Warehouses and food plants stack cartons on pallets around the clock. Lifting them by hand injures people and limits the pace. They need a palletizing robot arm with a carton gripper, which takes cartons from a conveyor and stacks them on pallets all round it.

Cartons must stay level in every position, also when power fails, and none may drop if power or an air line is lost. The halls are dry but dusty. Customers also fit heavier grippers of their own, so the tool face is standard. The controller cabinet is bought separately.

The maker is a medium-sized machine builder with cutting, welding, machining, moulding, finishing and assembly. Foundries, forges, gear and heat-treatment shops and the usual component suppliers are within reach.

| Need | Target or limit |
|---|---|
| Load on the tool face, gripper included | 130 kg |
| Reach, foot axis to tool axis | 3,210 mm |
| Cartons | to 40 kg, 240 to 370 mm between gripped sides; friction 0.5, grip factor 2 |
| Carton underside above floor, 1,500 to 2,700 mm from foot axis | 150 to 2,000 mm |
| Turn about the foot | full 360°, ended by a stop that halts full speed, load and reach (ISO 10218-1) |
| Speeds | foot 130°/s, arm joints 115°/s, turning the carton 400°/s |
| Repeatability | ±0.5 mm |
| Feet on the floor | within 1,100 × 1,100 mm |
| Mass without cabinet | 2,000 kg at most |
| Supply | three-phase 200 V, 6 kVA; air at 6 bar |
| Tool face | ISO 9409-1-125-6-M10 |
| Volume | 600 a year |

**Design reasoning**

## What full stretch asks

The hardest pose is full reach with 130 kg. I take a shoulder 300 mm ahead of the foot axis, arms of 1,250 and 1,440 mm, and a tool axis 290 mm beyond the wrist. With at most 154° between the arms, shoulder to wrist is 2,621 mm, so reach is 300 + 2,621 + 290 = 3,211 mm.

The load alone asks 130 × 9.81 × 2.62 = 3.3 kN·m of the shoulder. With the arm's own weight I estimate just under 9.0 kN·m. Every kilogram far out counts, and this decides the material of forearm, wrist and links.

## Choices that shape the arm

| Question | Alternative | Why it loses |
|---|---|---|
| Keeping cartons level | Driven tilt joint at the wrist | Level would depend on a fifth drive and its brake. Two parallelograms keep it without power |
| Stacking to 2,000 mm | Arm bolted to the floor | At 2,700 mm out, the carton's underside reaches only 1,316 mm. A 950 mm pedestal gives 2,266 |
| Elbow drive | Motor at the shoulder, with a drive rod | Saves 93 × 9.81 × 1.21 = 1.1 kN·m, but adds a loaded rod and its pivots |
| Ending a full turn | Fixed post | An 80 mm tongue against a 40 mm post loses about 22° |
| Forearm | Ductile iron | About 2.6 times the mass with the same walls, and the shoulder is at its limit already |

## Two parallelograms instead of a tilt motor

A rear link holds the elbow plate parallel to the swivel frame, and an upper rod holds the wrist parallel to that plate. Their short levers are 490 and 460 mm. Neither parallelogram comes closer than 16° to folding flat. There the 130 kg puts 370 N·m / (0.46 m × sin 16°) = 2.9 kN into the upper rod.

Each link pivot has two 30207 taper roller bearings, and is sealed and capped. The elbow plate runs on two 33112 bearings on a trunnion, and the wrist on two 30210.

## Four drives against their loads

Rated torque is the motor's, times ratio and 0.85, or the reducer's limit if lower. Peak is 2.5 times that.

| Axis | Needs | Has, rated / peak |
|---|---|---|
| Swivel | about 2,800 kg·m², and 600 of rotor and gear; 130°/s in 0.7 s at peak | 35 N·m × 140.4: 4.2 / 10.4 kN·m |
| Shoulder | just under 9.0 kN·m | 48 N·m × 221: 9.0 / 22.5 kN·m |
| Elbow | about 3.2 kN·m, forearm level | 35 N·m × 193: 4.9 / 12.3 kN·m |
| Flange | carton and clamp, 101 kg × (0.3 m)² = 9.1 kg·m² at most; 400°/s in under 0.1 s at peak | 9.5 N·m × 51: 0.41 / 1.0 kN·m |

Cycloidal reducers with built-in main bearings carry the joints. The swivel's bearings see about 11 kN·m of tilt, to be checked against the supplier's limit.

The lower arm is a closed box with 9 mm walls. At its 243 × 175 mm waist, the shoulder's peak gives about 45 MPa. Eighteen M16 screws on a 250 mm circle hold it: 18 × 129 kN × 0.12 × 0.125 m = 35 kN·m by friction.

## A stop that gives back the lost angle

The dog under the frame pushes a slide 65 mm to either end of a window in a stretch link. That returns the 22° and about a degree of overrun each way. The link's two 12 × 10 mm legs bear the drive's peak at 10.4 kN·m / 0.307 m / 240 mm² = 141 MPa.

In an overrun the arm brings ½ × 2,830 × 2.27² = 7.3 kJ, and rotor and gear an estimated 1.5 kJ. Annealed 304 absorbs it by stretching for good, at an estimated 135 kN. The link is then renewed.

## Holding the carton without power

Two 80 mm cylinders pull the jaws together with π/4 × (80² − 25²) × 0.5 = 2,270 N each at 5 bar. Friction holds 2 × 0.5 × 2,270 = 2,270 N. At full speed and reach a 40 kg carton pulls 40 × √(9.81² + 16.5²) = 768 N: factor 3.0. Peak braking adds 10.4 kN·m / 3,400 kg·m² × 3.21 m = 9.8 m/s², and the carton then pulls 862 N: factor 2.6. Cylinders of 63 mm would hold 1,540 N at 5.5 bar, which leaves only 1.8 there. The larger ones make the clamp heavier, at about 61 kg, and squeeze cartons harder. A pinion between two racks centres the jaws. The valve stays put without power, and a check valve in each clamping port keeps the air in.

## Materials and processes at 600 a year

| Pieces | Material | Process, and what it asks |
|---|---|---|
| Base, swivel frame, lower arm, elbow plate, dog | ductile iron | sand casting: 1.5° draft, 4 mm on machined faces |
| Forearm, wrist housing, both links | aluminium A356, T6 | sand casting; heat-treated before machining |
| Pedestal | S235 | sawn tube and cut plate, welded; seats milled afterwards |
| Covers, brackets, guards, flat washers and retainers | S235; switch bracket S355, hose guide 6061-T6 | laser-cut, some bent |
| Caps, link and elbow spacers, tool flange, cable sleeve | C45 | turned |
| Pins, fork sleeve, wrist shaft and spacer, trunnion | 42CrMo4 | turned, seats ground |
| Centre gear, swivel pinion | 16MnCr5 | hobbed, case-hardened, ground |
| Stop slide; stop blocks; stretch link | 42CrMo4; C45; 304 | milled; milled; laser-cut |
| Gripper frame and jaws | 6061-T6; bridges S235 | laser-cut, milled or turned |
| Hose tray; pads | 5052-H32; NBR | cut, rolled and welded; cut sheet |
| Encoder backup board | FR4 | printed circuit |

Motors, reducers, bearings, seals, rails, cylinders, valves and connectors are bought.

## Eleven lines through a turning foot

The harness rises through a 68 mm sleeve on the swivel axis. It is clamped in the base and in a saddle above, with the axis at mid-range. Its straight run of 610 mm twists ±180°, or 295°/m, against a cable rating of 360°/m. Above the saddle five lines branch off inside the swivel frame's reach. Six continue through the lower arm and loop over the elbow, and four of them go on to the wrist. Tool lines coil in a tray above the gripper, which takes up the flange's ±360°.

## Building and serving it

1. Weld the pedestal and mill its seats; fit base, stop parts and swivel reducer.
2. Add the swivel frame, draw up the harness, close the saddle at mid-range, fit the motor.
3. Add shoulder reducer, lower arm and shoulder motor, then the forearm with its reducer, the trunnion and the elbow motor.
4. Pin on the bench-built wrist; fit rear link, elbow plate and upper rod, preloading the bearings; then the wrist motor.
5. Finish cables and guards, grease the reducers, screw on the gripper.

Gauge-pin holes zero each axis. Reducers have grease and drain ports, and stops unscrew. A hand valve vents the gripper's lines; a button on each check valve vents its cylinder.

## Check against the brief

- **Load:** not yet proven, gripper included. My estimate of just under 9.0 kN·m leaves no margin to the shoulder's rated 9.0. It must be worked out again from weighed castings before release; if it comes out higher, forearm, wrist or links must get lighter. A 61 kg gripper on top of 130 kg would ask about 10.5 kN·m of the shoulder, over rated and under peak, and about 4.1 of the elbow's rated 4.9 kN·m before any acceleration.
- **Reach:** met, 3,211 mm.
- **Cartons:** sizes met. Grip has factor 3.0 at 40 kg in a steady turn at full speed and 2.6 under the foot's peak braking. If shoulder and elbow also brake a descent at over about 11 m/s², it falls below 2. The controller must cap that, and the brakes' effect at a power failure has to be worked out. Pads open to 414 mm and close to 214.
- **Stacking heights:** met at both ends of the radius range: 2,266 mm at the top, and at 150 mm the forearm hangs at most 93° below level, of 117° allowed. The pads' lower edge hangs 633 mm below the tool face.
- **Level and grip without power:** level met by linkage. Check valves keep the grip; tube failure, and how long the trapped air holds, to be tested.
- **Full turn:** met, 360°. **Its stop:** to be crash-tested.
- **Speeds:** foot and flange met, with their motors at 3,042 and 3,400 of 4,000 rpm. Arm joints missed at full load: at full stretch the 7.5 kW shoulder sustains about 40°/s, and the elbow also slows with the forearm level. Holding 115°/s there takes 9.0 kN·m × 2.01 rad/s / 0.85 = 21 kW against a 6 kVA supply, so a question to the buyer: may the arm slow down at full stretch?
- **Repeatability:** to be tested.
- **Feet:** met, 960 × 940 mm.
- **Mass:** met. The budget is 1,593 kg; from the pieces I estimate about 1,740.
- **Supply:** 200 V and 6 bar met. 6 kVA stays open: at full stretch the shoulder motor alone gives 7.5 kW, so the cabinet must cap or buffer the power, to be tested over a duty cycle.
- **Tool face:** met, six M10 on 125 mm with an 80 mm recess and a 10 mm pin hole. **Volume:** processes suit 600 a year; not costed.
- **Work around the clock:** life of reducers, bearings, castings and harness still has to be calculated from the duty cycle.
- **Dust:** pivots and reducers are sealed. The gripper's racks are open and need covers, and motors and connectors need a stated protection class.

Some hazards are still open. Shoulder and elbow stops bear peak drive torque but not a full-speed crash. The arm therefore runs only with a cabinet whose safety-rated position and speed limits brake both joints ahead of their stops. They are set from stopping angles, which are still to be measured. With the arm far forward, only the controller ends the forearm's downward travel. The safety-rated limits also cover its angle from level, taken from both joints, so that it halts before it strikes the flange motor. The forearm's upper buffer can put an estimated 60 kN into the rear link. The root of that buffer's lug may hold a shrinkage void, so the first casting is sectioned. The rear link must be load-tested before release for that buffer's push; a thicker one would cost shoulder torque.

design.py (build123d, millimetres) builds the pieces and their assembly, and ends with product, the parts list, where each made piece names the folder of its shop programs. Its other words: bodies: what moves as one, the first standing still; joins: how the copies of a body hold; joints: a tree, each at 0 in the pose drawn; stops: copies that meet at the end of a range; loops: pins that close a linkage; couples: gears, screws, belts and cables; followers: pushed along until they touch; cables: drawn only; order: each copy with the way it comes from, and how far; show: about six seconds of the product at work; stands: false if it is held, hung or bolted down; mounted: what a wall, door or bench holds; pushed: stays until it is moved on; yearly: how many are made in a year; spec: the ratings, loads, sizes and flows of such a product; drives: what moves each axis; tools: tool points with their payload; unit: two parts of one bought reducer or screw. Part 1 of 5:

FILE: design.py
"""Four-axis palletizing robot, 130 kg at 3,210 mm, on its pedestal and with a carton clamp.

The links are drawn in side view: x forward, y up, z toward the motors' side.
Pedestal, base and gripper are drawn with z up.
"""
import math
from collections import defaultdict
from contextlib import contextmanager
from functools import cache
from typing import NamedTuple

from build123d import *


class Holes(NamedTuple):
    """Drilled holes; z of each place points out of the metal. With a thread depth, d is the thread's size."""
    places: list
    d: float
    depth: float
    thread: float = 0
    pitch: float = 0
    reamed: bool = False
    sink: float = 0


class Seat(NamedTuple):
    """A round cut that rises from its floor; free is the diameter that is open already. A fit has a lead-in, unless its rim is a shoulder."""
    floor: Plane
    d: float
    high: float
    free: float = 0
    fit: bool = False
    shoulder: bool = False


class Flat(NamedTuple):
    """An oblong cut that rises from its floor."""
    floor: Plane
    long: float
    wide: float
    high: float
    corner: float = 10


class Turned(NamedTuple):
    """Steps (diameter, from, to) along z outside and inside, grooves in the outside, the chamfer of the corners and the radius at the shoulders."""
    outside: list
    inside: list = []
    grooves: list = []
    chamfer: float = 0.8
    root: float = 0


class Bent(NamedTuple):
    """A strip bent along the middle line through corners, in the xy plane; its width lies about z = 0."""
    corners: list
    wide: float
    thick: float
    radius: float


class Ring(NamedTuple):
    """A ring of screws: its diameter, their number and their thread."""
    d: float
    count: int
    m: int


class Reducer(NamedTuple):
    """A two-stage cycloidal reducer; (diameter, length) are measured from the flange's seat, the output toward +z; kg of case and carrier."""
    name: str
    ratio: int
    kg: tuple
    flange: tuple
    spigot: tuple
    body: tuple
    output: tuple
    core: tuple
    bore: float
    case_screws: Ring
    output_screws: Ring
    drain: float = 0


class Motor(NamedTuple):
    """An AC servo motor; its flange lies on z = 0 and its shaft points to -z."""
    name: str
    kg: float
    torque: float
    stator: tuple
    flange: tuple
    body: tuple
    pilot: float
    screws: Ring
    shaft: tuple
    key: tuple
    box: tuple


class Taper(NamedTuple):
    """A taper roller bearing to ISO 355; taper is the half angle of a roller."""
    name: str
    bore: float
    od: float
    wide: float
    cone: float
    cup: float
    rollers: int
    grams: tuple
    taper: float = 2


PITCH = {3: 0.5, 4: 0.7, 5: 0.8, 6: 1, 8: 1.25, 10: 1.5, 12: 1.75, 16: 2, 20: 2.5, 24: 3}
CLEAR = {3: 3.4, 4: 4.5, 5: 5.5, 6: 6.6, 8: 9, 10: 11, 12: 13.5, 16: 17.5, 20: 22}
HEAD = {3: 5.5, 4: 7, 5: 8.5, 6: 10, 8: 13, 10: 16, 12: 18, 16: 24, 20: 30}
ON_FLOOR = (Align.CENTER, Align.CENTER, Align.MIN)
DRAFT = 1.5
STOCK = 4  # cast on where a face is machined
LEAD_IN = 0.8
PILOT_PLAY, LARGE_PILOT_PLAY = 0.06, 0.16
CUP_GRIP = 0.03  # N7


def polar(r, angle, about=(0, 0)):
    return about[0] + r * math.cos(math.radians(angle)), about[1] + r * math.sin(math.radians(angle))


def ring(d, count, start=0):
    return [polar(d / 2, start + 360 * k / count) for k in range(count)]


def grid(long, wide):
    return [(x * long / 2, y * wide / 2) for x, y in ((-1, -1), (1, -1), (1, 1), (-1, 1))]


def pair(x, y=0):
    return [(-x, -y), (x, y)]


def up(z, centre=(0, 0)):
    return Plane((*centre, z), (1, 0, 0), (0, 0, 1))


def down(z, centre=(0, 0)):
    return Plane((*centre, z), (1, 0, 0), (0, 0, -1))


def facing_y(way, origin):
    return Plane(origin, (1, 0, 0), (0, way, 0))


def facing_x(way, origin):
    return Plane(origin, (0, way, 0), (way, 0, 0))


def at(face, points=((0, 0),)):
    return [face.location * Pos(x, y) for x, y in points]


def tapped(face, points, m, deep, pitch=0):
    pitch = pitch or PITCH[m]
    return Holes(at(face, points), m, deep + 3 * pitch, deep, pitch)


def cleared(face, points, m, through):
    return Holes(at(face, points), CLEAR[m], through + 0.5)


def tapped_ring(face, screws, deep, start=0):
    return tapped(face, ring(screws.d, screws.count, start), screws.m, deep)


def cleared_ring(face, screws, through, start=0):
    return cleared(face, ring(screws.d, screws.count, start), screws.m, through)


def counterbores(face, points, d, deep):
    return [Seat(Plane(place).offset(-deep), d, deep) for place in at(face, points)]


def dowel_point(unit, side=1):
    """Midway between two output screws; side is -1 on the face that lies against the carrier."""
    return polar(unit.output_screws.d / 2, side * 180 / unit.output_screws.count)


def dowel_hole(face, unit):
    return Holes(at(face, [dowel_point(unit, -1)]), DOWEL[0], DOWEL[1] / 2 + 2, reamed=True)


def large_dowel_holes(places, play=0):
    return Holes(places, LARGE_DOWEL[0] + play, LARGE_DOWEL[1] / 2 + 1, reamed=True)


def zeroing_hole(place, deep, d=12):
    """Each axis has a pair of these. A gauge pin enters both at one angle only, and so gives the encoder its zero."""
    return Holes([place], d, deep, reamed=True)


def radial(r, angle, z):
    return Rot(0, 0, angle) * facing_x(1, (r, 0, z)).location


def grease_ports(places, through):
    return Holes(places, 10, through, 11, 1)


def drain_port(unit):
    """In the case of an upright reducer, under its discs and midway between two screws."""
    d = unit.flange[0] if unit.drain > 0 else unit.spigot[0]
    return grease_ports([radial(d / 2, 180 / unit.case_screws.count, unit.drain)], (d - unit.core[0]) / 2 + 1)


# ---- Axes and links
PEDESTAL_HIGH = 950
SHOULDER = (300, 770)
LOWER_ARM = 1250
FOREARM = 1440
WRIST_OUT, WRIST_DROP = 290, 255
REAR_LEVER_ANGLE = 152
REAR_LEVER = polar(490, REAR_LEVER_ANGLE)  # short side of the lower parallelogram
FRONT_LEVER_LONG, FRONT_LEVER_ANGLE = 460, 33  # short side of the upper one
FRONT_LEVER = polar(FRONT_LEVER_LONG, FRONT_LEVER_ANGLE)
BASE_TURN, ARM_ANGLE, FOREARM_ANGLE = 45, 105, 2
ARM_BACK, ARM_FORWARD = 41, 95  # from upright
FOREARM_UP, FOREARM_DOWN = 17, 117  # from level
ELBOW_WIDEST = 154  # between the arms
OVERRUN = 1  # from the end of a range to its stop
ELBOW = polar(LOWER_ARM, ARM_ANGLE, SHOULDER)
WRIST = polar(FOREARM, FOREARM_ANGLE, ELBOW)
FORK = (SHOULDER[0] + REAR_LEVER[0], SHOULDER[1] + REAR_LEVER[1])

# ---- Bought drives and bearings
J1 = Reducer("hollow cycloidal reducer 54:1, 4900 N m, with main bearings, output seal and a ground land for a second seal", 54, (34, 64), flange=(510, 25), spigot=(430, 30),
             body=(430, 60), output=(380, 78), core=(370, 55), bore=104, case_screws=Ring(470, 16, 16), output_screws=Ring(330, 12, 16), drain=-18)
J2 = Reducer("cycloidal reducer 221:1, 9000 N m, with main bearings, output seal and input gear", 221, (22, 80), flange=(390, 50), spigot=(330, 24), body=(338, 72),
             output=(290, 93), core=(300, 56), bore=60, case_screws=Ring(360, 24, 12), output_screws=Ring(250, 18, 16))  # they pass 34,900 N m by friction
J3 = Reducer("cycloidal reducer 193:1, 4900 N m, with main bearings, output seal and input gear", 193, (20, 37), flange=(320, 40), spigot=(250, 30), body=(266, 72),
             output=(230, 93), core=(220, 48), bore=60, case_screws=Ring(294, 16, 12), output_screws=Ring(170, 14, 16))  # 18,500 N m
J4 = Reducer("cycloidal reducer 51:1, 600 N m, with main bearings, output seal and input gear", 51, (3, 6), flange=(190, 22), spigot=(145, 16), body=(150, 38),
             output=(125, 50), core=(120, 26), bore=40, case_screws=Ring(170, 12, 8), output_screws=Ring(102, 6, 10), drain=14)
LARGE = Motor("AC servo motor 200 V 5.5 kW, 35 N m, 4000 rpm at most, 24 V spring brake of 72 N m, absolute encoder, with shaft seal", 36, torque=35, stator=(160, 40, 150),
              flange=(220, 22), body=(200, 235), pilot=200, screws=Ring(235, 4, 12), shaft=(35, 79), key=(10, 8, 50), box=(96, 132))
HEAVY = LARGE._replace(name="AC servo motor 200 V 7.5 kW, 48 N m, 4500 rpm at most, 24 V spring brake of 72 N m, absolute encoder", kg=42, torque=48, stator=(168, 38, 174))
SMALL = Motor("AC servo motor 200 V 2 kW, 9.5 N m, 4000 rpm at most, 24 V spring brake, absolute encoder", 11, torque=9.5, stator=(100, 40, 150),
              flange=(130, 14), body=(124, 225), pilot=110, screws=Ring(145, 4, 8), shaft=(24, 55), key=(8, 7, 32), box=(84, 82))
MOTOR_SEAMS, MOTOR_PAD = (36, 180), (84, 128, 3)  # where the end shields meet the housing; the raised field on its sides
MOTOR_SHOULDER = 10  # flange to the shaft's shoulder
ENCODER_HIGH = 40
POWER_PORT, SIGNAL_PORT, GUARD_SCREWS_AT = (-17, 135), (24, 135), 208  # on the motor's terminal box
GUARD_SCREWS, SPACER = pair(25), 30
SMALL_TAPER = Taper("taper roller bearing 30207, 35 x 72 x 18.25", 35, 72, 18.25, 17, 15, 17, (106, 214))
LARGE_TAPER = Taper("taper roller bearing 30210, 50 x 90 x 21.75", 50, 90, 21.75, 20, 17, 20, (178, 362))
ELBOW_TAPER = Taper("taper roller bearing 33112, 60 x 100 x 30, 170 kN static", 60, 100, 30, 30, 23, 24, (310, 610), 1.3)
DOWEL, LARGE_DOWEL = (10, 20), (16, 32)  # m6 in H7, each shut in between two blind holes
DIAMOND_PIN = (16.03, 15.9, 3.5)  # shank, head and land of the base's second dowel, which gives along the line to the first
CARRIER_PIN = (10.02, 9.9, 2)  # likewise of the diamond pin that clocks each reducer's carrier, and gives toward its pilot
SEALS = {"Swivel seal": (370, 410, 15), "Input seal": (60, 80, 8), "Wrist input seal": (40, 62, 7), "Pivot seal": (45, 68, 8), "Elbow seal": (70, 100, 10),
         "Wrist seal": (70, 90, 10)}  # DIN 3760
FAST_SEALS = ("Input seal", "Wrist input seal")  # their lips run at the motors' speed
LOCKNUTS = {"Small locknut": ("KMK7", 1.5, 35, 52, 9), "Large locknut": ("KMK11", 2, 55, 75, 14)}  # slotted as DIN 981, with a locking insert
SHIM = (80, 90, 0.5)  # its thickness is chosen at assembly, and sets the preload of the wrist's bearings
ANCHOR_WASHER, PIN_WASHER, EARTH_WASHER, CONE_WASHER = (21, 37, 3), (13, 30, 6), (6.4, 11, 0.7), (35, 45, 2.5)  # ISO 7089, DIN 7349, DIN 6798, DIN 988
CLIP_TAB, CLIP_LEG, CLIP_BAND = 2, 10, 2.8  # of the harness clips: both legs together, bundle to screw, band with lining

# ---- Pedestal
TOP_PLATE, TOP_OPENING, TOP_SEAT = (830, 32), 420, 30  # the seats of the base's soles are milled after welding
TUBE, TUBE_WALL, TUBE_CORNER = (160, 100), 10, 15
LEG_SPACING = (640, 700)
FOOT, FOOT_ANCHORS = (320, 240, 20), grid(250, 170)
LEG_LONG = PEDESTAL_HIGH - TOP_SEAT - FOOT[2]
SIDE_RAIL, CROSS_RAIL = LEG_SPACING[0] - TUBE[0], LEG_SPACING[1] - TUBE[1]
JUNCTION_BOX, JUNCTION_LUGS = (195, 280, 115), pair(0, 155)
LEG_HOLES = tapped(facing_y(-1, (0, -TUBE[1] / 2, 495)), JUNCTION_LUGS, 8, 13)  # they also vent the leg for welding
RAIL_VENT = Holes(at(facing_y(1, (0, TUBE[1] / 2, 100))), 6, 12)
ANCHORS, BASE_DOWELS = grid(650, 470) + grid(470, 650), pair(170, 345)
SOLE, SOLE_PLACES = (170, 390), [Rot(0, 0, turn) * Pos(370, 0) for turn in range(45, 360, 90)]
TOP_CUTS = [Flat(Plane(place).offset(TOP_SEAT), *SOLE, TOP_PLATE[1] - TOP_SEAT) for place in SOLE_PLACES]
TOP_HOLES = {"anchors": tapped(up(TOP_SEAT), ANCHORS, 20, 36), "dowels": large_dowel_holes(at(up(TOP_SEAT), BASE_DOWELS))}

# ---- Base
BASE_SQUARE, BASE_ROUND, BASE_PARTING, BASE_FOOT, BASE_PAD, BASE_HIGH = 770, 890, 7, 28, 35, 222
BASE_CONE = [(0, 20), (345, 20), (345, 27), (315, 30, 20), (268, 200, 60), (267, 214, 3), (259, 216), (258, BASE_HIGH + STOCK), (0, BASE_HIGH + STOCK)]
BASE_ROOM = [(0, -10), (270, -10), (270, 28), (298, 32, 8), (258, 176, 10), (230, 176, 8), (220, 160, 4), (200, 160), (200, 193), (210, 193), (210, 240), (0, 240)]
SPIGOT_FLOOR, SWIVEL_SEAL = BASE_HIGH - J1.spigot[1] - 3, 170  # under the reducer's case a lip seal on the carrier shuts the grease bath
BASE_REAR, BASE_BOX_WIDE, BASE_BOX_HIGH, BASE_BOX_ROOM, BASE_BOX_WALL = -365, 310, 182, (26, 166), 22
REAR_FACE = facing_x(-1, (BASE_REAR, 0, sum(BASE_BOX_ROOM) / 2))
REAR_COVER, REAR_WINDOW = (290, 162, 3), (236, 108)
REAR_SCREWS = grid(268, 140) + grid(90, 140) + pair(134)
# The connectors have a box of their own on the far side, with a hand's room round each lever and coupling ring
PANEL_FACE, PANEL_BOX_WIDE = facing_y(1, (0, 390, REAR_FACE.origin.Z)), 360
PANEL, PANEL_WINDOW, PANEL_SCREWS = (340, 162, 8), (300, 120), grid(320, 144) + [(26, y) for y in (-72, 72)]
PANEL_PORTS = {"power A": (-68, -37), "power B": (-68, 37), "signal": (68, -39), "user": (68, 39), "air": (130, 0)}
POWER_SOCKET, POWER_CUTOUT, POWER_SCREWS, POWER_LEVERS = (140, 43, 4), (108, 35), grid(130, 32), (160, 57)  # bulkhead housing of size 24B
CLIP_SHELF, CLIP_FACE = (90, 130), up(BASE_BOX_ROOM[0], (35, 184))  # the harness is gripped on a shelf of the floor, outside the ring of the carrier's screws
EARTH_FACE = facing_y(1, (-125, 300, 70))  # a boss, spot-faced and left bare
SWIVEL_CASE, DRAIN_WALL = Pos(0, 0, BASE_HIGH) * Rot(0, 0, -90 - 180 / J1.case_screws.count), 53
DOG_RADII, DOG_LONG, DOG_HIGH, DOG_TONGUE, DOG_TURN, DOG_ZERO = (292, 341), 296, 52, (80, 126), -90, 112
DOG_R, TABLE_UNDER = 306, 315
DOG_SCREWS, DOG_DOWELS = [polar(DOG_R, a) for a in (-24, -15, 15, 24)], [polar(DOG_R, a) for a in (-7, 7)]
DOG_PLAY = 0.05  # the dog slips onto its dowels, which are pressed into the frame; both are round, as they share the stop's push
DOG_CUTS = [Flat(down(0, (295, 0)), 120, 340, STOCK + 1, 32), *counterbores(up(DOG_HIGH + 1), DOG_SCREWS, 34, 5)]
DOG_HOLES = cleared(up(DOG_HIGH - 4), DOG_SCREWS, 12, DOG_HIGH - 4)
DOG_REAMED = [large_dowel_holes(at(down(0), DOG_DOWELS), DOG_PLAY), zeroing_hole(radial(DOG_RADII[1], 0, DOG_ZERO), 50, 8)]
# The swivel's stop is a slide that the dog's tongue pushes to either end of a window in the stretch link, so that the axis keeps its whole turn.
# The link hangs on the tower by its other head. Its two legs bear the drive's peak at 140 MPa; in an overrun at full speed, load and reach
# they stretch by about a quarter, at 135 kN at most, and take up the 7.3 kJ. Its two screws shear
TOWER, TOWER_WALL = [(200, 198), (330, 198), (390, 150), (409, 80)], 18  # half its plan
SLIDE, SLIDE_BAR, SLIDE_HEEL, SLIDE_TRAVEL = (34, 160, 78), (20, 40), 26, 65
SLIDE_RELIEF = (42, 6)  # height and angle: above it the bar falls back, so that the tongue bears low
STRETCH_LEG, STRETCH_HEAD, SLIDE_PLAY = (12, 10), (124, 45), 0.4
STRETCH_WINDOW = (SLIDE[0] + 2 * SLIDE_PLAY, SLIDE[1] + 2 * SLIDE_TRAVEL)
STRETCH_SCREWS = pair(0, STRETCH_WINDOW[1] / 2 + 25)
STOP_FLOOR, STOP_RECESS = up(158, (314, 0)), STRETCH_WINDOW[0] + 2 * STRETCH_LEG[0] + 6
TOWER_TOP, TOWER_SCREWS = STOP_FLOOR.offset(STRETCH_LEG[1] + SLIDE_PLAY), [(46, y) for y in (-115, -45, 45, 115)]
TOWER_HIGH = 171
SLIDE_FACE = SLIDE_BAR[0] - SLIDE[0] / 2  # between bar and toe
SLIDE_SIDE = facing_x(-1, (SLIDE_FACE + 1, 0, 0)).location
SLIDE_CUTS = [
    *[Flat(Plane(SLIDE_SIDE * Pos(s * (SLIDE_BAR[1] / 2 + 40), SLIDE_HEEL + 35)), 80, 70, SLIDE_BAR[0] + 1, 8) for s in (-1, 1)],
    *[Flat(Plane(SLIDE_SIDE * Pos(s * SLIDE_BAR[1] / 2, SLIDE_RELIEF[0]) * Rot(0, 0, s * SLIDE_RELIEF[1]) * Pos(s * 15, 20)), 30, 60, SLIDE_BAR[0] + 1, 8) for s in (-1, 1)],
    Flat(facing_x(1, (SLIDE_FACE, 0, STRETCH_LEG[1] + 40)), SLIDE[1] + 30, 80, SLIDE[0] - SLIDE_BAR[0]),
]
TOWER_FRONT = Plane(facing_x(1, (TOWER[-1][0], 0, BASE_PARTING)).location * Rot(-DRAFT, 0, 0) * Pos(0, 75))
OVAL, OVAL_HOLE, OVAL_SCREWS = (118, 80, 2), (78, 56), pair(49)
BASE_CUTS = [
    *[Flat(Plane(place * down(0).location), *SOLE, STOCK + 1) for place in SOLE_PLACES],
    Seat(up(BASE_HIGH), 530, STOCK + 1, 410), Seat(up(SPIGOT_FLOOR), J1.spigot[0], BASE_HIGH - SPIGOT_FLOOR, 396, True),
    Seat(up(SWIVEL_SEAL), SEALS["Swivel seal"][1], SPIGOT_FLOOR - SWIVEL_SEAL, 396, True),
    *counterbores(up(BASE_PAD + 4), ANCHORS, 42, 4), *counterbores(up(BASE_PAD + 4), grid(560, 560), 54, 4),
    Flat(Plane(TOWER_TOP.location * Pos(62, 0)), 90, STRETCH_WINDOW[1] + 30, 4), Flat(STOP_FLOOR, STOP_RECESS, STRETCH_WINDOW[1] + 30, 14),
    *[Flat(Plane(place), 180, 70, 14) for place in at(STOP_FLOOR, [(16, s * (STRETCH_WINDOW[1] / 2 + 35)) for s in (-1, 1)])],
    Flat(REAR_FACE, 350, 250, 8, 32), Flat(PANEL_FACE, PANEL_BOX_WIDE + 30, 220, 8, 32), Seat(EARTH_FACE, 26, 4),
]
BASE_HOLES = {
    "anchors": cleared(up(BASE_PAD), ANCHORS, 20, BASE_PAD), "eyes": tapped(up(BASE_PAD), grid(560, 560), 20, 41),
    "dowels": large_dowel_holes([down(0, point).location for point in BASE_DOWELS]),
    "reducer": tapped_ring(Plane(SWIVEL_CASE), J1.case_screws, 29), "cover": tapped(REAR_FACE, REAR_SCREWS, 6, 12),
    "drain": grease_ports([SWIVEL_CASE * drain_port(J1).places[0] * Pos(0, 0, DRAIN_WALL)], DRAIN_WALL + 1),  # in line with the case's open port
    "panel": tapped(PANEL_FACE, PANEL_SCREWS, 6, 12), "switch": tapped(TOWER_TOP, TOWER_SCREWS, 12, 24),
    "link": tapped(STOP_FLOOR, STRETCH_SCREWS, 6, 12), "tower cover": tapped(TOWER_FRONT, OVAL_SCREWS, 5, 11),
    "clip": tapped(CLIP_FACE, [(0, 0)], 6, 10), "earth": tapped(EARTH_FACE, [(0, 0)], 6, 13),
    "zero": zeroing_hole(radial(269, 180, TABLE_UNDER - DOG_ZERO), 20, 8),
}
# The bracket's edge holds the slide's toe down. The switch's nose stands 4 from the dog's tongue, and 25 from the slide's bar.
SWITCH_BRACKET, SWITCH_BRACKET_THICK = [(SLIDE_FACE + SLIDE_PLAY, 140), (68, 140), (88, 60), (122, 38)], 15  # half its plan
SWITCH, SWITCH_AT, SWITCH_NOSE, SWITCH_SCREWS = (72, 60, 32), (82, 0), (18, 18, 20), pair(0, 20)  # the nose's diameter, length and height

# ---- Swivel frame
FRAME_SEAT = BASE_HIGH + J1.output[1]
FRAME_SKIRT, TABLE_TOP, TABLE_R, DECK = 288, 385, 325, 550
GEAR_MODULE, PINION_TEETH, GEAR_TEETH, BACKLASH = 2.5, 40, 104, 0.05
SWIVEL_MOTOR = polar(GEAR_MODULE * (PINION_TEETH + GEAR_TEETH) / 2, 105)  # x and z
DECK_FACE = facing_y(1, (SWIVEL_MOTOR[0], DECK, SWIVEL_MOTOR[1]))
UNDERSIDE = facing_y(-1, (0, 0, 0))
DOG_SEAT = Plane(UNDERSIDE.offset(-TABLE_UNDER).location * Rot(0, 0, -DOG_TURN))
DRUM_R, DRUM_FAR, REDUCER_SEAT, SHOULDER_MOTOR = 218, -108, -30, 70
WALL_NEAR = 100
EAR = (-128, -212)  # on the lower arm; with the arm upright its bore is in line with the frame's zeroing hole
SHOULDER_ZERO = up(-2, (SHOULDER[0] - EAR[1], SHOULDER[1] + EAR[0]))
FORK_GAP, FORK_FLOOR, FORK_FACES, FORK_SEATS = (-147, -48), 895, (-215, 30), (-183, -6)
BATTERY_FACE, BATTERY_DEEP = up(203, (166, 482)), 70
BATTERY_COVER, BATTERY_SCREWS = (130, 172, 2), grid(116, 90)
BOARD, BOARD_AT, BOARD_SCREWS, STANDOFF = (76, 60, 1.6), (0, 30), grid(66, 50), 10
BATTERY, BATTERY_AT, BATTERY_LUGS = (54, 50, 30), (0, -36), pair(33)
KEEPER, KEEPER_SCREWS = (84, 12), Ring(74, 3, 6)
SLEEVE_TOP = 500
GREASE_PORTS = pair(126)
GEAR_ROOM_NIPPLE = up(280, (-14, 420))
# The gear room is filled with the vent's plug out until grease shows there, 30 above the mesh and its bearing; the air over it takes up the grease's swelling
GEAR_CASE_R, UPRIGHT = 158, facing_y(1, (0, 0, 0))  # plan view: its y runs to the far side
GEAR_ROOM_VENT = UPRIGHT.location * radial(GEAR_CASE_R, 63, 500)
CARRIER_O_RING, O_RING_GROOVE = 294, 2.35  # for a cord of 3
STAY_FACE, STAY_SCREWS = Plane((14, 515, -164), (0, 1, 0), (0, 0, -1)), grid(36, 36)
# The stay hooks over to the swivel's axis, where a saddle holds the whole harness upright; it stands a little ahead, clear of the tower
SADDLE_D, SADDLE_SCREWS, SADDLE_AHEAD, SADDLE_LEVEL = 42, pair(36), 5, 758
SADDLE_HIGH = SADDLE_D / 2 + 5  # seat to middle: its rubber insert goes all round the cables, and holds them off the stay's edge
SADDLE_SEAT = Plane((SADDLE_LEVEL - STAY_FACE.origin.Y, STAY_FACE.origin.Z + SADDLE_HIGH, 0), (0, 0, -1), (0, -1, 0))
STAY_THICK, STAY_TIP, STAY_TOP, STAY_SHIFT = 6, SADDLE_SEAT.origin.X - 12, SADDLE_SEAT.origin.X + 20, STAY_FACE.origin.X - SADDLE_AHEAD
STAY = Bent([(x, SADDLE_SEAT.origin.Y + STAY_THICK / 2) for x in (STAY_TIP, STAY_TOP)] + [(x, STAY_THICK / 2) for x in (STAY_TOP, -30)], 90, STAY_THICK, 8)
STAY_HOLES = {"saddle": tapped(SADDLE_SEAT, SADDLE_SCREWS, 6, STAY_THICK + 2),
              "clip": tapped(Plane((STAY_TOP + STAY_THICK / 2, -20, 0), (0, 0, 1), (1, 0, 0)), [(20, 0)], 6, STAY_THICK + 2)}
FRAME_CUTS = [
    Seat(UNDERSIDE.offset(-FRAME_SKIRT), 520, STOCK + 1, 260), Seat(UNDERSIDE.offset(-FRAME_SEAT), J1.output[0], FRAME_SEAT - FRAME_SKIRT, 260, True),
    Seat(SHOULDER_ZERO, 26, 2), Flat(STAY_FACE, 90, 84, 3),
    Flat(facing_y(-1, (0, TABLE_UNDER, 298)), 350, 90, STOCK + 1), Seat(UNDERSIDE.offset(-SLEEVE_TOP - 2), 80, 22, 60, True),
    Flat(DECK_FACE, 226, 226, 14), Seat(DECK_FACE.offset(-5), LARGE.pilot, 5, 150, True),
    Seat(down(REDUCER_SEAT, SHOULDER), 396, STOCK + 1, 300), Seat(down(REDUCER_SEAT + 26, SHOULDER), J2.spigot[0], 26, 300, True),
    Seat(down(FORK_SEATS[0], FORK), 70, 6), Seat(down(FORK_SEATS[0] + 1, FORK), 45, 1, 45, True),
    Seat(up(SHOULDER_MOTOR, SHOULDER), 284, STOCK + 2), Seat(up(SHOULDER_MOTOR - 5, SHOULDER), LARGE.pilot, 5, 0, True),
    Seat(up(38, SHOULDER), 70, 27), Seat(up(SHOULDER_MOTOR - 22, SHOULDER), 80, 17, 70, True),
    Seat(up(FORK_SEATS[1], FORK), 100, 14), Seat(up(FORK_SEATS[0] - 2, FORK), 45, 42, 0, True), Seat(up(FORK_GAP[1] - 2, FORK), 56, 44, 0, True),
    Flat(BATTERY_FACE.shift_origin(BATTERY_FACE.origin + (0, 18)), 190, 214, STOCK + 1, 25), Flat(BATTERY_FACE.offset(-BATTERY_DEEP), 86, 132, STOCK + 1, 8),
]
SHOULDER_RING = ring(J2.case_screws.d, J2.case_screws.count)
FRAME_HOLES = {
    "carrier": tapped_ring(UNDERSIDE.offset(-FRAME_SEAT), J1.output_screws, 31), "dowel": dowel_hole(UNDERSIDE.offset(-FRAME_SEAT), J1),
    "dog": tapped(DOG_SEAT, DOG_SCREWS, 12, 21), "dog dowels": large_dowel_holes(at(DOG_SEAT, DOG_DOWELS)),
    "swivel motor": tapped_ring(DECK_FACE, LARGE.screws, 22, 45),
    "reducer, blind": tapped(down(REDUCER_SEAT, SHOULDER), SHOULDER_RING[2:16], 12, 28),
    "reducer, through": tapped(down(REDUCER_SEAT, SHOULDER), SHOULDER_RING[16:] + SHOULDER_RING[:2], 12, 46),
    "shoulder motor": tapped_ring(up(SHOULDER_MOTOR, SHOULDER), LARGE.screws, 21, 45),
    "grease": grease_ports(at(up(SHOULDER_MOTOR, SHOULDER), GREASE_PORTS), 34),
    "gear room": grease_ports(at(GEAR_ROOM_NIPPLE), 32), "vent": grease_ports([GEAR_ROOM_VENT], 20), "zero": zeroing_hole(SHOULDER_ZERO.location, 106),
    "jacking": tapped(down(REDUCER_SEAT, SHOULDER), [polar(J2.case_screws.d / 2, 180 / J2.case_screws.count)], 10, 46),
    "stay": tapped(STAY_FACE, STAY_SCREWS, 6, 13),
    "keeper": tapped_ring(up(FORK_SEATS[1], FORK), KEEPER_SCREWS, 15, 90),
    "battery cover": tapped(BATTERY_FACE, BATTERY_SCREWS, 6, 12),
    "board": tapped(Plane(BATTERY_FACE.location * Pos(*BOARD_AT, -BATTERY_DEEP)), BOARD_SCREWS, 3, 8),
    "battery": tapped(Plane(BATTERY_FACE.location * Pos(*BATTERY_AT, -BATTERY_DEEP)), BATTERY_LUGS, 4, 10),
    "battery lead": Holes(at(BATTERY_FACE.offset(-BATTERY_DEEP), [(35, -12)]), 12, 90),
    "transport": tapped(up(10), [(-318, 826), (-340, 672)], 20, 29),
    "near pad": tapped(up(328), [(75, 352)], 16, 20), "rear pad": tapped(up(242), [(-228, 352)], 16, 20),
}
GEAR_SEAT = 420  # top of the reducer's input sleeve
GEAR_SCREWS = Ring(130, 6, 8)
CENTRE_GEAR = Turned([(150, 0, 20), (GEAR_MODULE * (GEAR_TEETH + 2), 20, 50)], [(94, 0, 40), (100 - CUP_GRIP, 40, 50)])
GEAR_HOLES = cleared_ring(up(50), GEAR_SCREWS, 50)
PINION = Turned([(GEAR_MODULE * (PINION_TEETH + 2), 0, 34), (60, 34, 102)], [(LARGE.shaft[0], 0, 102)])
HUB_FILLET = 0.8
PINION_WASHER = (48, 5)
KEYWAY_OVER = 3.3  # depth of a hub's keyway, DIN 6885
SLEEVE_LONG = SLEEVE_TOP - BASE_HIGH + J1.core[1]
SLEEVE = Turned([(88, 0, 8), (79.98, 8, SLEEVE_LONG)], [(68, 0, SLEEVE_LONG)], [(75.2, 16, 20), (75.2, SLEEVE_LONG - 11, SLEEVE_LONG - 7)])
RETAINER, RETAINER_SCREWS = (130, 72, 4), Ring(110, 4, 6)

# ---- Lower arm
ARM_NEAR, ARM_FAR, ARM_WALL, ARM_HUB_WALL = -115, -290, 9, -151
ARM_PARTING = (ARM_NEAR + ARM_FAR) / 2
ARM_HEAD = (LOWER_ARM, 0)
ARM_OUTLINE = [(0, 0, 220), (620, -10, 200), (*ARM_HEAD, 182), (1172, 192, 36), (1118, 160, 36), (915, 196, -160), (600, 433, -400), (282, 104, -60)]
CARRIER_FACE = REDUCER_SEAT - J2.output[1]
STOP_FACE, SHOULDER_STOP, ELBOW_STOP = -113, (246, -3), (209, 130)  # radius and angle of each block
STOP_BLOCK, STOP_SUNK, STOP_SCREWS = (50, 50, 60), 10, pair(13)  # a block stands in a pocket, whose wall takes the blow
BUFFER, LONG_BUFFER, BUFFER_LEVEL = (50, 20), (50, 40), STOP_FACE + 26
STOP_PLACES = [Pos(*centre, STOP_FACE - STOP_SUNK) * Rot(0, 0, angle) * Pos(r, 0) for centre, (r, angle) in (((0, 0), SHOULDER_STOP), (ARM_HEAD, ELBOW_STOP))]
STOP_HOLES = [cleared(up(STOP_BLOCK[2]), STOP_SCREWS, 16, STOP_BLOCK[2]),
              *[tapped(facing_y(s, (0, s * STOP_BLOCK[1] / 2, BUFFER_LEVEL - STOP_FACE + STOP_SUNK)), [(0, 0)], 10, 13) for s in (-1, 1)]]
# Where the long buffers land: on the frame when the arm leans back, and on the forearm when the elbow opens
LANDING = STOP_BLOCK[1] / 2 + LONG_BUFFER[1] - 1.5  # the draft takes the rest
REAR_LANDING = Pos(SHOULDER) * Rot(0, 0, 90 + ARM_BACK + OVERRUN + SHOULDER_STOP[1]) * Pos(SHOULDER_STOP[0], LANDING)
OPEN_LANDING = Rot(0, 0, 180 - ELBOW_WIDEST - OVERRUN + ELBOW_STOP[1]) * Pos(ELBOW_STOP[0], -LANDING)
ELBOW_ZERO = (136, -176)  # in the forearm's lug, in line with the arm's hole when the arms are square
RATING_PAD = up(ARM_NEAR + 2, (545, -166))
SPARE_ANGLES = (-24, -39)
SPARE_STOPS, SPARE_SCREWS = [polar(SHOULDER_STOP[0], a) for a in SPARE_ANGLES], [polar(260, a + side) for a in SPARE_ANGLES for side in (-5, 5)]
ARM_OVAL = (668, -80)
HUB_COVER, HUB_SCREWS = (340, 54, 2), Ring(320, 6, 6)
SHOULDER_SPOT, TRUNNION_SPOT, TRUNNION_PILOT = 280, 204, 100  # faced inside the hubs; the elbow's screws also hold the trunnion
HARNESS_EXIT, MAST_FOOT, MAST_SCREWS = (760, -90), (985, -125), grid(50, 36)
MAST_FACE = Plane((*MAST_FOOT, ARM_FAR - 2), (*polar(1, -23), 0), (0, 0, -1))
MAST = Bent([(-40, 3), (60, 3), (130, 79), (700, 79)], 64, 6, 8)
MAST_CLIPS = {230: -17, 675: 38}  # along it: lean
ARM_CUTS = [
    Seat(up(CARRIER_FACE), J2.output[0], 8, 130, True), Seat(up(CARRIER_FACE, ARM_HEAD), J3.output[0], 8, 80, True),
    *[Flat(Plane(place).offset(STOP_SUNK), 62, 140, 6) for place in STOP_PLACES], *counterbores(up(STOP_FACE + 3), SPARE_STOPS, 34, 8),
    *[Flat(Plane(place), STOP_BLOCK[0] + 22, STOP_BLOCK[1] + 0.1, STOP_SUNK + 3) for place in STOP_PLACES], Seat(up(ARM_PARTING - 17, EAR), 40, 33, 32, True),
    Seat(down(ARM_FAR - 1), 360, STOCK + 1, 280), Seat(down(ARM_HUB_WALL), SHOULDER_SPOT, STOCK + 1, 130),
    Seat(up(ARM_HUB_WALL - 1, ARM_HEAD), TRUNNION_PILOT, CARRIER_FACE - ARM_HUB_WALL + 1, 80, True), Seat(down(ARM_HUB_WALL, ARM_HEAD), TRUNNION_SPOT, STOCK + 1, 80),
    Seat(down(ARM_HUB_WALL + 2, ARM_HEAD), TRUNNION_PILOT + 4, 2, 80),  # clears the radius at the trunnion's spigot
    Flat(MAST_FACE, 120, 96, STOCK + 1), Flat(RATING_PAD, 274, 80, 6),
]
ARM_HOLES = {
    "shoulder": cleared_ring(down(ARM_HUB_WALL), J2.output_screws, 28), "elbow": cleared_ring(down(ARM_HUB_WALL, ARM_HEAD), J3.output_screws, 28),
    "shoulder dowel": dowel_hole(up(CARRIER_FACE), J2), "elbow dowel": dowel_hole(up(CARRIER_FACE, ARM_HEAD), J3),
    "stops": Holes([place * Pos(p) for place in STOP_PLACES for p in STOP_SCREWS], 16, 33, 27, PITCH[16]),
    "spare screws": tapped(up(STOP_FACE + 2), SPARE_SCREWS, 6, 12), "zero": zeroing_hole(Pos(LOWER_ARM + ELBOW_ZERO[1], -ELBOW_ZERO[0], ARM_NEAR), 18),
    "spare stops": tapped(up(STOP_FACE - 5), SPARE_STOPS, 12, 16), "options": tapped(up(ARM_NEAR + 3), [(302, 14), (306, -52)], 10, 18),
    "oval": tapped(up(ARM_NEAR, ARM_OVAL), OVAL_SCREWS, 5, 14), "hub cover": tapped_ring(down(ARM_FAR - 1), HUB_SCREWS, 12),
    "mast": tapped(MAST_FACE, MAST_SCREWS, 8, 17),
}

# ---- Forearm; rows: along it, half height, near face, corner radius
FOREARM_ROWS = [(0, 172, 97, 44), (120, 166, 94, 46), (240, 146, 91, 46), (360, 127, 88, 45), (480, 116, 85, 43), (600, 109, 82, 41), (720, 102, 79, 39),
                (840, 95, 76, 37), (960, 88, 73, 35), (1080, 81, 70, 33), (1200, 74, 67, 31), (1320, 67, 64, 29), (FOREARM, 60, 61, 27)]
FOREARM_FAR, FOREARM_WALL, ELBOW_R, ELBOW_MOTOR = -61, 10, 181, 100
TIP, TIP_R, TIP_HALF = (FOREARM, 0), 66, 65
FOREARM_LUG = (8, 226)  # for lifting
FOREARM_OVALS = [(300, 0), (690, 0), (1080, 0)]
LOOP_PAD, COUPLER_PAD, GUIDE_PAD = up(100, (215, 62)), up(88, (556, 0)), up(75, (1100, 0))
LOOP_SCREWS, COUPLER_SCREWS, GUIDE_SCREWS = pair(14, -17), grid(64, 60), grid(170, 56)
# A buffer on the far side meets the upper rod's rear eye when the forearm rises past its range, well short of the parallelogram's dead centre.
# At the elbow's peak it pushes with 23 kN, and the rear link with up to 60
ROD_STOP, ROD_STOP_ROOT = Rot(0, 0, FRONT_LEVER_ANGLE - FOREARM_UP - OVERRUN) * Pos(FRONT_LEVER_LONG, -51 - BUFFER[1]), FOREARM_FAR + 6
ROD_STOP_FACE = Plane(ROD_STOP * Pos(0, 0, ROD_STOP_ROOT) * Rot(-90 - DRAFT, 0, 0) * Pos(0, ROD_STOP_ROOT - BUFFER_LEVEL))
FOREARM_CUTS = [
    Seat(down(DRUM_FAR), 372, STOCK + 1, 300), Seat(down(REDUCER_SEAT), 325, STOCK + 1, 230), Seat(down(3), J3.spigot[0], 33, 230, True),
    Seat(down(-TIP_HALF, TIP), 140, STOCK + 1),
    Seat(up(ELBOW_MOTOR), 330, STOCK + 1), Seat(up(ELBOW_MOTOR - 5), LARGE.pilot, 5, 0, True), Seat(up(64), 70, 31), Seat(up(ELBOW_MOTOR - 22), 80, 17, 70, True),
    Flat(LOOP_PAD, 90, 96, STOCK + 1), Flat(COUPLER_PAD, 120, 120, STOCK + 1), Flat(GUIDE_PAD, 220, 100, STOCK + 1),
    Flat(GUIDE_PAD.offset(-1.5), 130, 100, 2),  # clears the tips of the clips' screws
    Seat(up(TIP_HALF, TIP), 140, STOCK + 1), Seat(up(-TIP_HALF - 1, TIP), 52, 2 * TIP_HALF + 1, 40, True),
]
FOREARM_HOLES = {
    "reducer": tapped_ring(down(REDUCER_SEAT), J3.case_screws, 28), "motor": tapped_ring(up(ELBOW_MOTOR), LARGE.screws, 22, 45),
    "grease": grease_ports(at(up(ELBOW_MOTOR), GREASE_PORTS), 38),
    "loop": tapped(LOOP_PAD, LOOP_SCREWS, 8, 24), "coupler": tapped(COUPLER_PAD, COUPLER_SCREWS, 6, 22), "guide": tapped(GUIDE_PAD, GUIDE_SCREWS, 6, 24),
    "ovals": tapped(down(FOREARM_FAR), [(x + dx, 0) for x, _ in FOREARM_OVALS for dx, _ in OVAL_SCREWS], 5, 16),
    "lug": Holes(at(up(10), [FOREARM_LUG]), 22, 21), "buffer": tapped(ROD_STOP_FACE, [(0, 0)], 10, 14), "zero": zeroing_hole(down(DRUM_FAR + 4, ELBOW_ZERO).location, 106),
}
BRACKET_THICK = 6
# Cable brackets: outline about their pad, and for each clip (bundle, x and y of its middle, heading of the bundle)
LOOP_BRACKET, LOOP_CLIPS = [(0, -46), (48, -6), (-44, 150), (-112, 92)], [(50, -72, 92, 130)]
COUPLER_BRACKET = [(-50, -55), (50, -55), (50, 92), (-30, 100), (-30, 235), (-175, 235), (-175, 85), (-50, 15)]
COUPLER_CLIPS = [(25, 15, 55, 180), (35, -105, 125, 180), (35, -105, 192, 180)]
GUIDE_BRACKET, GUIDE_CLIPS = grid(204, 84), [(25, -50, -8, 180), (25, 50, 4, 180)]
WRIST_BRACKET, WRIST_CLIPS = [(-90, -25), (50, -25), (50, 130), (15, 130), (-20, 78), (-100, 78), (-195, 100), (-195, 25), (-90, 25)], [(25, -165, 55, 180), (25, -40, 2, 180)]
HOSE_GUIDE, HOSE_CLIPS = [(-13, 125), (-13, -35), (18, -95), (44, -95), (64, -25), (26, 125)], [(12, 2, 85, 90), (12, 16, -30, 90)]

# ---- Levelling links and their pivots
EYE_WIDE, EYE_GAP, SEAL_LAND, ELBOW_LAND = 80, 9, 10, 12
CAGE_ROOM = SEALS["Pivot seal"][1]  # free diameter beside a cup's thin face
LINK_FAR, ROD_FAR = -142, -158
LINK_BOW, LINK_DEEP, LINK_WIDE, LINK_EYE = 137, 80, 76, 56
LINK_POCKETS, LINK_BOSSES = [(0.165, 0.435), (0.565, 0.815)], (0.125, 0.5, 0.86)  # along the bow
LINK_CHANNEL, LINK_CHANNEL_WIDE = (0.068, 0.932), 30  # on the far side
ROD_DEEP, ROD_WIDE, ROD_EYE, ROD_BAYS = 52, 50, 53, 5
CAP_SCREWS, LARGE_CAP_SCREWS, ELBOW_CAP_SCREWS = Ring(86, 6, 5), Ring(116, 6, 6), Ring(117, 6, 6)
PIVOT_SPACER = Turned([(71.9, 0, 20)], [(62, 0, 20)], chamfer=0.5)
# The locknut clamps the cones on a spacer, whose length is matched to the cups' and sets the preload; its rib centres it until the pin is in.
CONE_SPACER = Turned([(42, 0, 9), (61, 9, 13.5), (42, 13.5, 22.5)], [(35.1, 0, 22.5)], chamfer=0.5)
PIVOT_STACK = SEAL_LAND + 2 * SMALL_TAPER.wide + 20
CAP_SPIGOT = EYE_WIDE - PIVOT_STACK + SMALL_TAPER.wide - SMALL_TAPER.cup
PIVOT_CAP = Turned([(100, -10, 0), (72 - PILOT_PLAY, 0, CAP_SPIGOT)], [(CAGE_ROOM, 0, CAP_SPIGOT)], chamfer=0.5)
OPEN_CAP = Turned(PIVOT_CAP.outside, [(CAGE_ROOM, -10, CAP_SPIGOT)], chamfer=0.5)
CAP_CUTS, CAP_HOLES = counterbores(down(-10), ring(*CAP_SCREWS[:2]), 10, 5), cleared_ring(down(-10), CAP_SCREWS, 10)
LID, LID_SCREWS = (62, 2), Ring(50, 6, 4)  # on the upper rod's front cap; it comes off for greasing
FRONT_CAP = Turned(PIVOT_CAP.outside, [(38, -10, 0), *PIVOT_CAP.inside], chamfer=0.5)
LID_HOLES = tapped_ring(down(-10), LID_SCREWS, 12, 30)
LARGE_CAP = Turned([(140, -12, 0), (90 - PILOT_PLAY, 0, 9.75)], [(80, -9.5, 9.75)], chamfer=0.5)
LARGE_CAP_CUTS, LARGE_CAP_HOLES = counterbores(down(-12), ring(*LARGE_CAP_SCREWS[:2]), 11, 6), cleared_ring(down(-12), LARGE_CAP_SCREWS, 12)
ELBOW_CAP = Turned([(134, -16, 0), (ELBOW_TAPER.od - PILOT_PLAY, 0, 10)], [(92, -13, 10)], chamfer=0.5)
ELBOW_CAP_CUTS, ELBOW_CAP_HOLES = counterbores(down(-16), ring(*ELBOW_CAP_SCREWS[:2]), 11, 6), cleared_ring(down(-16), ELBOW_CAP_SCREWS, 16)
# The cones slide on their seats (g6), which end inside the locknut's washer; a pin's spigot is drawn tight into its boss, up to the flange.
PIN_SEAT_END = EYE_GAP + PIVOT_STACK + 1.5

PIVOT_PIN = Turned([(36.04, -30, 0), (64, 0, 7), (45, 7, EYE_GAP + SEAL_LAND), (34.98, EYE_GAP + SEAL_LAND, PIN_SEAT_END), (35, PIN_SEAT_END, 88)],
                   grooves=[(32.7, PIN_SEAT_END, PIN_SEAT_END + 3.5)], root=0.8)
PIN_HOLE = tapped(down(-30), [(0, 0)], 12, 24)
PIN_GRIP = 45  # from a boss's face to the washer of the screw that draws the pin in
FORK_PIN = Turned([(55.97, 0, 42), (45, 42, 69.5), (34.98, 69.5, 173), (35, 173, 189)], grooves=[(32.7, 173, 177)], root=0.8)
FORK_PIN_HOLES = tapped(down(0), pair(14), 8, 16)
FORK_SLEEVE = Turned([(44.97, 0, 52)], [(35.05, 0, 52)], chamfer=0.5)
# The elbow plate is a closed box. Its hub reaches into the lower arm's head, so that its bearings lie close to the plane of the links
PLATE_NEAR, PLATE_FAR, PLATE_WALL = -298, -362, 10
PLATE_PARTING = (PLATE_NEAR + PLATE_FAR) / 2
PLATE_OUTLINE = [(*REAR_LEVER, 70), (0, 0, 112), (*FRONT_LEVER, 70), (0, 385, -260)]
PLATE_BOSSES = [(REAR_LEVER, LINK_FAR - EYE_GAP), (FRONT_LEVER, ROD_FAR - EYE_GAP)]
PLATE_PEG, PLATE_WINDOW = (-392, 298), facing_y(-1, (0, -112, PLATE_PARTING))  # the window carries the middle of the core
HUB_D, HUB_CORE, HUB_NEAR, HUB_FAR = 138, 88, -197, -365
CUP_SPAN = 90  # between the shoulders of the hub's two cups
HUB_CUPS = (ELBOW_LAND + ELBOW_TAPER.wide, ELBOW_LAND + ELBOW_TAPER.wide + CUP_SPAN)  # from its near face
ELBOW_CONE_SPACER = Turned([(68, 0, CUP_SPAN)], [(60.1, 0, CUP_SPAN)], chamfer=0.5)
TRUNNION_FLANGE, TRUNNION_COLLAR = 25, ARM_HUB_WALL - HUB_NEAR + ELBOW_LAND
TRUNNION_SEAT_END = TRUNNION_COLLAR + 2 * ELBOW_TAPER.wide + CUP_SPAN - 2
TRUNNION = Turned([(TRUNNION_PILOT - PILOT_PLAY, -8, 0), (200, 0, TRUNNION_FLANGE), (70, TRUNNION_FLANGE, TRUNNION_COLLAR), (59.98, TRUNNION_COLLAR, TRUNNION_SEAT_END),
                   (55, TRUNNION_SEAT_END, TRUNNION_SEAT_END + 18)], grooves=[(52, TRUNNION_SEAT_END, TRUNNION_SEAT_END + 5)], root=1.2)
TRUNNION_HOLES = cleared_ring(up(TRUNNION_FLANGE), J3.output_screws, TRUNNION_FLANGE)


def bearing_housing(mouth):
    """Both faces of a link's eye, the bore of its seal, and the seat of its two cups."""
    shoulder, cored = SEAL_LAND + SMALL_TAPER.wide - SMALL_TAPER.cup, CAGE_ROOM - 14
    back = Plane(mouth.offset(-EYE_WIDE).origin, mouth.x_dir, -mouth.z_dir)
    return [Seat(back, 120, STOCK + 1), Seat(mouth, 120, STOCK + 1), Seat(mouth.offset(shoulder - EYE_WIDE), SMALL_TAPER.od - CUP_GRIP, EYE_WIDE - shoulder, cored, True),
            Seat(mouth.offset(-EYE_WIDE - 0.3), CAGE_ROOM, shoulder + 0.3, cored, True, True), Seat(back.offset(-1), CAGE_ROOM, 1, CAGE_ROOM, True)]


def pin_seat(centre, z):
    return [Seat(up(z, centre), 112, STOCK + 1), Seat(up(z - 32, centre), 36, 32, 0, True), Seat(down(z - PIN_GRIP, centre), PIN_WASHER[1] + 2, STOCK + 1)]


LINK_LINE = Edge.make_three_point_arc((0, 0), (LOWER_ARM / 2, LINK_BOW), (LOWER_ARM, 0))
LINK_CUTS = [cut for x in (0, LOWER_ARM) for cut in bearing_housing(up(LINK_FAR + EYE_WIDE, (x, 0)))]
LINK_SPOTS, LINK_SPOT_FACE = [tuple(LINK_LINE @ t)[:2] for t in LINK_BOSSES], up(LINK_FAR + (EYE_WIDE + LINK_WIDE) / 2 - 2)
LINK_CUTS += counterbores(LINK_SPOT_FACE.offset(9), LINK_SPOTS, 28, 9)
LINK_HOLES = [*[tapped_ring(up(LINK_FAR + EYE_WIDE, (x, 0)), CAP_SCREWS, 13) for x in (0, LOWER_ARM)], tapped(LINK_SPOT_FACE, LINK_SPOTS, 12, 18),
              tapped(LINK_SPOT_FACE.offset(2), [(1182, 45), (1171, 17)], 5, 10)]
ROD_BOSSES, ROD_SPOT_FACE = [(FOREARM * k / ROD_BAYS, 0) for k in range(1, ROD_BAYS)], up(ROD_FAR + (EYE_WIDE + ROD_WIDE) / 2 - 2)
ROD_CUTS = [cut for x in (0, FOREARM) for cut in bearing_housing(up(ROD_FAR + EYE_WIDE, (x, 0)))]
ROD_CUTS += counterbores(ROD_SPOT_FACE.offset(22), ROD_BOSSES, 28, 22)
ROD_HOLES = [*[tapped_ring(up(ROD_FAR + EYE_WIDE, (x, 0)), CAP_SCREWS, 13) for x in (0, FOREARM)], tapped(ROD_SPOT_FACE, ROD_BOSSES, 12, 18)]
PLATE_MOUTH = down(HUB_FAR)
PLATE_CUTS = [*[cut for boss in PLATE_BOSSES for cut in pin_seat(*boss)], *[Seat(face, HUB_D + 8, STOCK + 1) for face in (up(HUB_NEAR), PLATE_MOUTH)],
              Seat(up(HUB_NEAR - HUB_CUPS[0]), ELBOW_TAPER.od - CUP_GRIP, HUB_CUPS[0], HUB_CORE, True),
              Seat(down(HUB_NEAR - HUB_CUPS[1]), ELBOW_TAPER.od - CUP_GRIP, HUB_NEAR - HUB_CUPS[1] - HUB_FAR, HUB_CORE, True)]
PLATE_HOLES = [tapped_ring(PLATE_MOUTH, ELBOW_CAP_SCREWS, 13), *[cleared(up(z - 32), [centre], 12, PIN_GRIP - 32) for centre, z in PLATE_BOSSES]]

# ---- Wrist
BARREL_R, BARREL_BOTTOM, WRIST_DECK = 118, -215, -30
WRIST_SEAT = J4.output[1] + 20 - WRIST_DROP
CHEEK_R, CHEEK_INSIDE, CHEEK_OUTSIDE, CHEEK_FACE = 75, 68, 108, 112
HORN_FACE = ROD_FAR - EYE_GAP
HORN_LEAN, HORN_STEP = 15, (80, 222)  # the far cheek steps outward between two lines that lean by this angle
WRIST_TOP, WRIST_UNDER = facing_y(1, (WRIST_OUT, WRIST_DECK, 0)), facing_y(-1, (WRIST_OUT, WRIST_SEAT, 0))
WRIST_CASE = WRIST_UNDER.location * Rot(0, 0, 90)  # the reducer's drain faces the near side
WRIST_PAD, WRIST_PAD_SCREWS = up(122, (285, -64)), [(2, -8), (26, 8)]
HOSE_PAD, HOSE_PAD_SCREWS = up(20, (426, -76)), pair(0, 16)
WRIST_CUTS = [
    Seat(facing_y(-1, (WRIST_OUT, BARREL_BOTTOM, 0)), 246, 10, 170), Seat(WRIST_UNDER, 198, 31, 128), Seat(WRIST_UNDER.offset(-18), J4.spigot[0], 18, 128, True),
    Flat(WRIST_TOP, 190, 133, 9), Seat(WRIST_TOP.offset(-5), SMALL.pilot, 5, 0, True), Seat(WRIST_TOP.offset(-32), 52, 27), Seat(WRIST_TOP.offset(-21), 62, 16, 52, True),
    Seat(down(-CHEEK_FACE), 146, STOCK + 1), Seat(up(CHEEK_FACE), 146, STOCK + 1),
    *[Seat(up(z - 1), LARGE_TAPER.od - CUP_GRIP, high, 76, True) for z, high in ((CHEEK_INSIDE, 45), (-CHEEK_FACE, 48))],
    Seat(down(1 - CHEEK_FACE), LARGE_TAPER.od - CUP_GRIP, 1, LARGE_TAPER.od, True),
    *pin_seat(FRONT_LEVER, HORN_FACE), Flat(WRIST_PAD, 96, 60, 8), Flat(HOSE_PAD, 32, 76, STOCK + 1, 10),
]
WRIST_HOLES = {
    "reducer": tapped_ring(WRIST_UNDER, J4.case_screws, 20), "motor": tapped_ring(WRIST_TOP, SMALL.screws, 18, 45),
    "grease": grease_ports(at(WRIST_TOP, pair(79)), 34),
    "near cap": tapped_ring(up(CHEEK_FACE), LARGE_CAP_SCREWS, 13), "far cap": tapped_ring(down(-CHEEK_FACE), LARGE_CAP_SCREWS, 13),
    "pin": cleared(down(HORN_FACE - PIN_GRIP, FRONT_LEVER), [(0, 0)], 12, PIN_GRIP - 32),
    "bracket": tapped(WRIST_PAD, WRIST_PAD_SCREWS, 6, 13), "guide": tapped(HOSE_PAD, HOSE_PAD_SCREWS, 6, 13),
    "drain": Holes([WRIST_CASE * radial(BARREL_R, 180 / J4.case_screws.count, J4.drain)], 18, 21),
    "zero": zeroing_hole(WRIST_CASE * radial(BARREL_R, 0, 20), 12, 8),  # a gauge with two pins joins it to the flange's
}
# The shaft is pressed in up to its collar, and a shouldered mandrel sets the depth of each seal
WRIST_SHAFT = Turned([(50.02, -101, -TIP_HALF), (52.05, -TIP_HALF, TIP_HALF), (70, TIP_HALF, 77), (62, 77, 80), (50.02, 80, 101)])
PULLER_HOLE = tapped(up(101), [(0, 0)], 16, 28)
WRIST_SPACER = Turned([(70, 0, 12), (62, 12, 15)], [(50.05, 0, 15)], chamfer=0.5)
TOOL_SCREWS, TOOL_RECESS, TOOL_PIN_ANGLE = Ring(125, 6, 10), 80, 195  # ISO 9409-1-125-6-M10: the pin lies midway between two screws
TOOL_FLANGE = Turned([(160, 0, 25)], [(TOOL_RECESS, 0, 20), (J4.output[0], 20, 25)])
TOOL_DOWEL = polar(TOOL_SCREWS.d / 2, TOOL_PIN_ANGLE)
FLANGE_CUTS = counterbores(down(0), ring(*J4.output_screws[:2]), 17.5, 11)
FLANGE_HOLES = [cleared_ring(down(0), J4.output_screws, 20), Holes(at(down(0), ring(*TOOL_SCREWS[:2], TOOL_PIN_ANGLE + 30)), 10, 16.5, 14, PITCH[10]),
                Holes(at(down(0), [TOOL_DOWEL]), DOWEL[0], 12, reamed=True), dowel_hole(up(20), J4), zeroing_hole(radial(80, -90, 12), 10, 8)]

# ---- Gripper; z = 0 is the tool flange's face, and the jaws close along y
TRAY_D, TRAY_HIGH, TRAY_THICK, TRAY_SCREWS, TRAY_PORT = 530, 60, 3, Ring(182, 4, 6), polar(215, 50)
GROMMET, BAND_GROMMET, BAND_LEVEL = (54, 44, 62), (32, 25, 36), 28  # hole in the sheet, bore and rim
BAND_PORTS, BAND_TURN = range(30, 360, 60), 120  # from the seam; where the seam lies
BAND_HOLES = Holes([radial(TRAY_D / 2, a, BAND_LEVEL) for a in BAND_PORTS], BAND_GROMMET[0], TRAY_THICK + 1)
DUMP_AT, DUMP_BODY, DUMP_SCREWS = 166, (24, 34, 24), pair(12)  # the dump valve, from the seam
DUMP_HOLES = Holes([radial(TRAY_D / 2, DUMP_AT, BAND_LEVEL + z) for z, _ in DUMP_SCREWS], CLEAR[4], TRAY_THICK + 1)
NECK_HIGH, NECK_SCREWS = 120, Ring(176, 6, 10)
NECK = Turned([(200, -NECK_HIGH, 0), (TOOL_RECESS - PILOT_PLAY, 0, 6)], [(150, -NECK_HIGH, -19), (40, -19, 6)])
NECK_HOLES = {"flange": cleared_ring(up(0), TOOL_SCREWS, 19, 30 - TOOL_PIN_ANGLE), "tray": tapped_ring(up(0), TRAY_SCREWS, 12, 45), "frame": tapped_ring(down(-NECK_HIGH), NECK_SCREWS, 22),
              "dowel": Holes(at(up(0), [(TOOL_DOWEL[0], -TOOL_DOWEL[1])]), DOWEL[0], 12, reamed=True)}
BED = (340, 644, 15)
BED_UNDER = -NECK_HIGH - BED[2]
RAIL, RAIL_X, RAIL_SCREWS = (23, 640, 22), 120, [(0, 60 * k) for k in range(-5, 6)]
CARRIAGE, CARRIAGE_SCREWS, CARRIAGE_THREAD = (48, 104, 40), grid(35, 50), 8
JAW_AT, JAW_STROKE = 215, 100  # inner face of an open clamp plate
HANGER, HANGER_WALLS = (95, 155, 75), (6, 14, 10)  # sides, top, back
HANGER_TOP = BED_UNDER - CARRIAGE[2]
HANGER_SCREWS, CARRIAGE_ON_HANGER = [(x, y - 10) for x, y in grid(66, 104) + pair(33)], 43
HANGER_POCKET = Flat(up(HANGER_WALLS[2], (0, -HANGER_WALLS[1])), HANGER[0] - 2 * HANGER_WALLS[0], HANGER[1], HANGER[2] - HANGER_WALLS[2])
HANGER_HOLES = [cleared(up(HANGER_WALLS[2]), HANGER_SCREWS, 8, HANGER_WALLS[2]),
                cleared(facing_y(1, (0, HANGER[1] / 2, CARRIAGE_ON_HANGER)), CARRIAGE_SCREWS, 6, HANGER_WALLS[1])]
JAW_SCREWS = [(x + s * RAIL_X, y) for s in (-1, 1) for x, y in HANGER_SCREWS]
CLAMP_PLATE, CLAMP_NOTCH = (335, 458, 10), 145
BRIDGE = (335, 145, 10)
PAD, PAD_AT = (335, 290, 8), (0, HANGER[1] / 2 - CLAMP_PLATE[1] + 145)
PAD_SCREWS = [(x, PAD_AT[1] + y) for x in (-140, -85, 0, 85, 140) for y in (-115, -20, 78)]
CYLINDER, CYLINDER_AT, CYLINDER_SCREWS, CYLINDER_NOSE = (95, 228), (0, 6), grid(72, 72), 46  # ISO 15552, bore 80
CYLINDER_SWITCH, SWITCH_POINTS = (29, 5.2, 7), (60, 60 + JAW_STROKE)  # over the piston when the jaws are open, and when they have closed on nothing
ROD_LEVEL = HANGER_TOP - HANGER[1] / 2 + CYLINDER_AT[1]
ROD_BLOCK, ROD_BLOCK_SCREWS = (50, 2 * (JAW_AT - JAW_STROKE - CYLINDER_NOSE), 150), grid(26, 90)
# A pinion between two round racks keeps the jaws centred on the flange
RACK_MODULE, RACK_PINION_TEETH, RACK_PINION, RACK_AXLE = 1.5, 30, (17, 30, 30), (12, 45)  # the pinion's face, hub and height
RACK, RACK_DROP = (15, 225), 62  # under the piston rods
RACK_X = RACK_MODULE * (RACK_PINION_TEETH / 2 - 1) + RACK[0] / 2
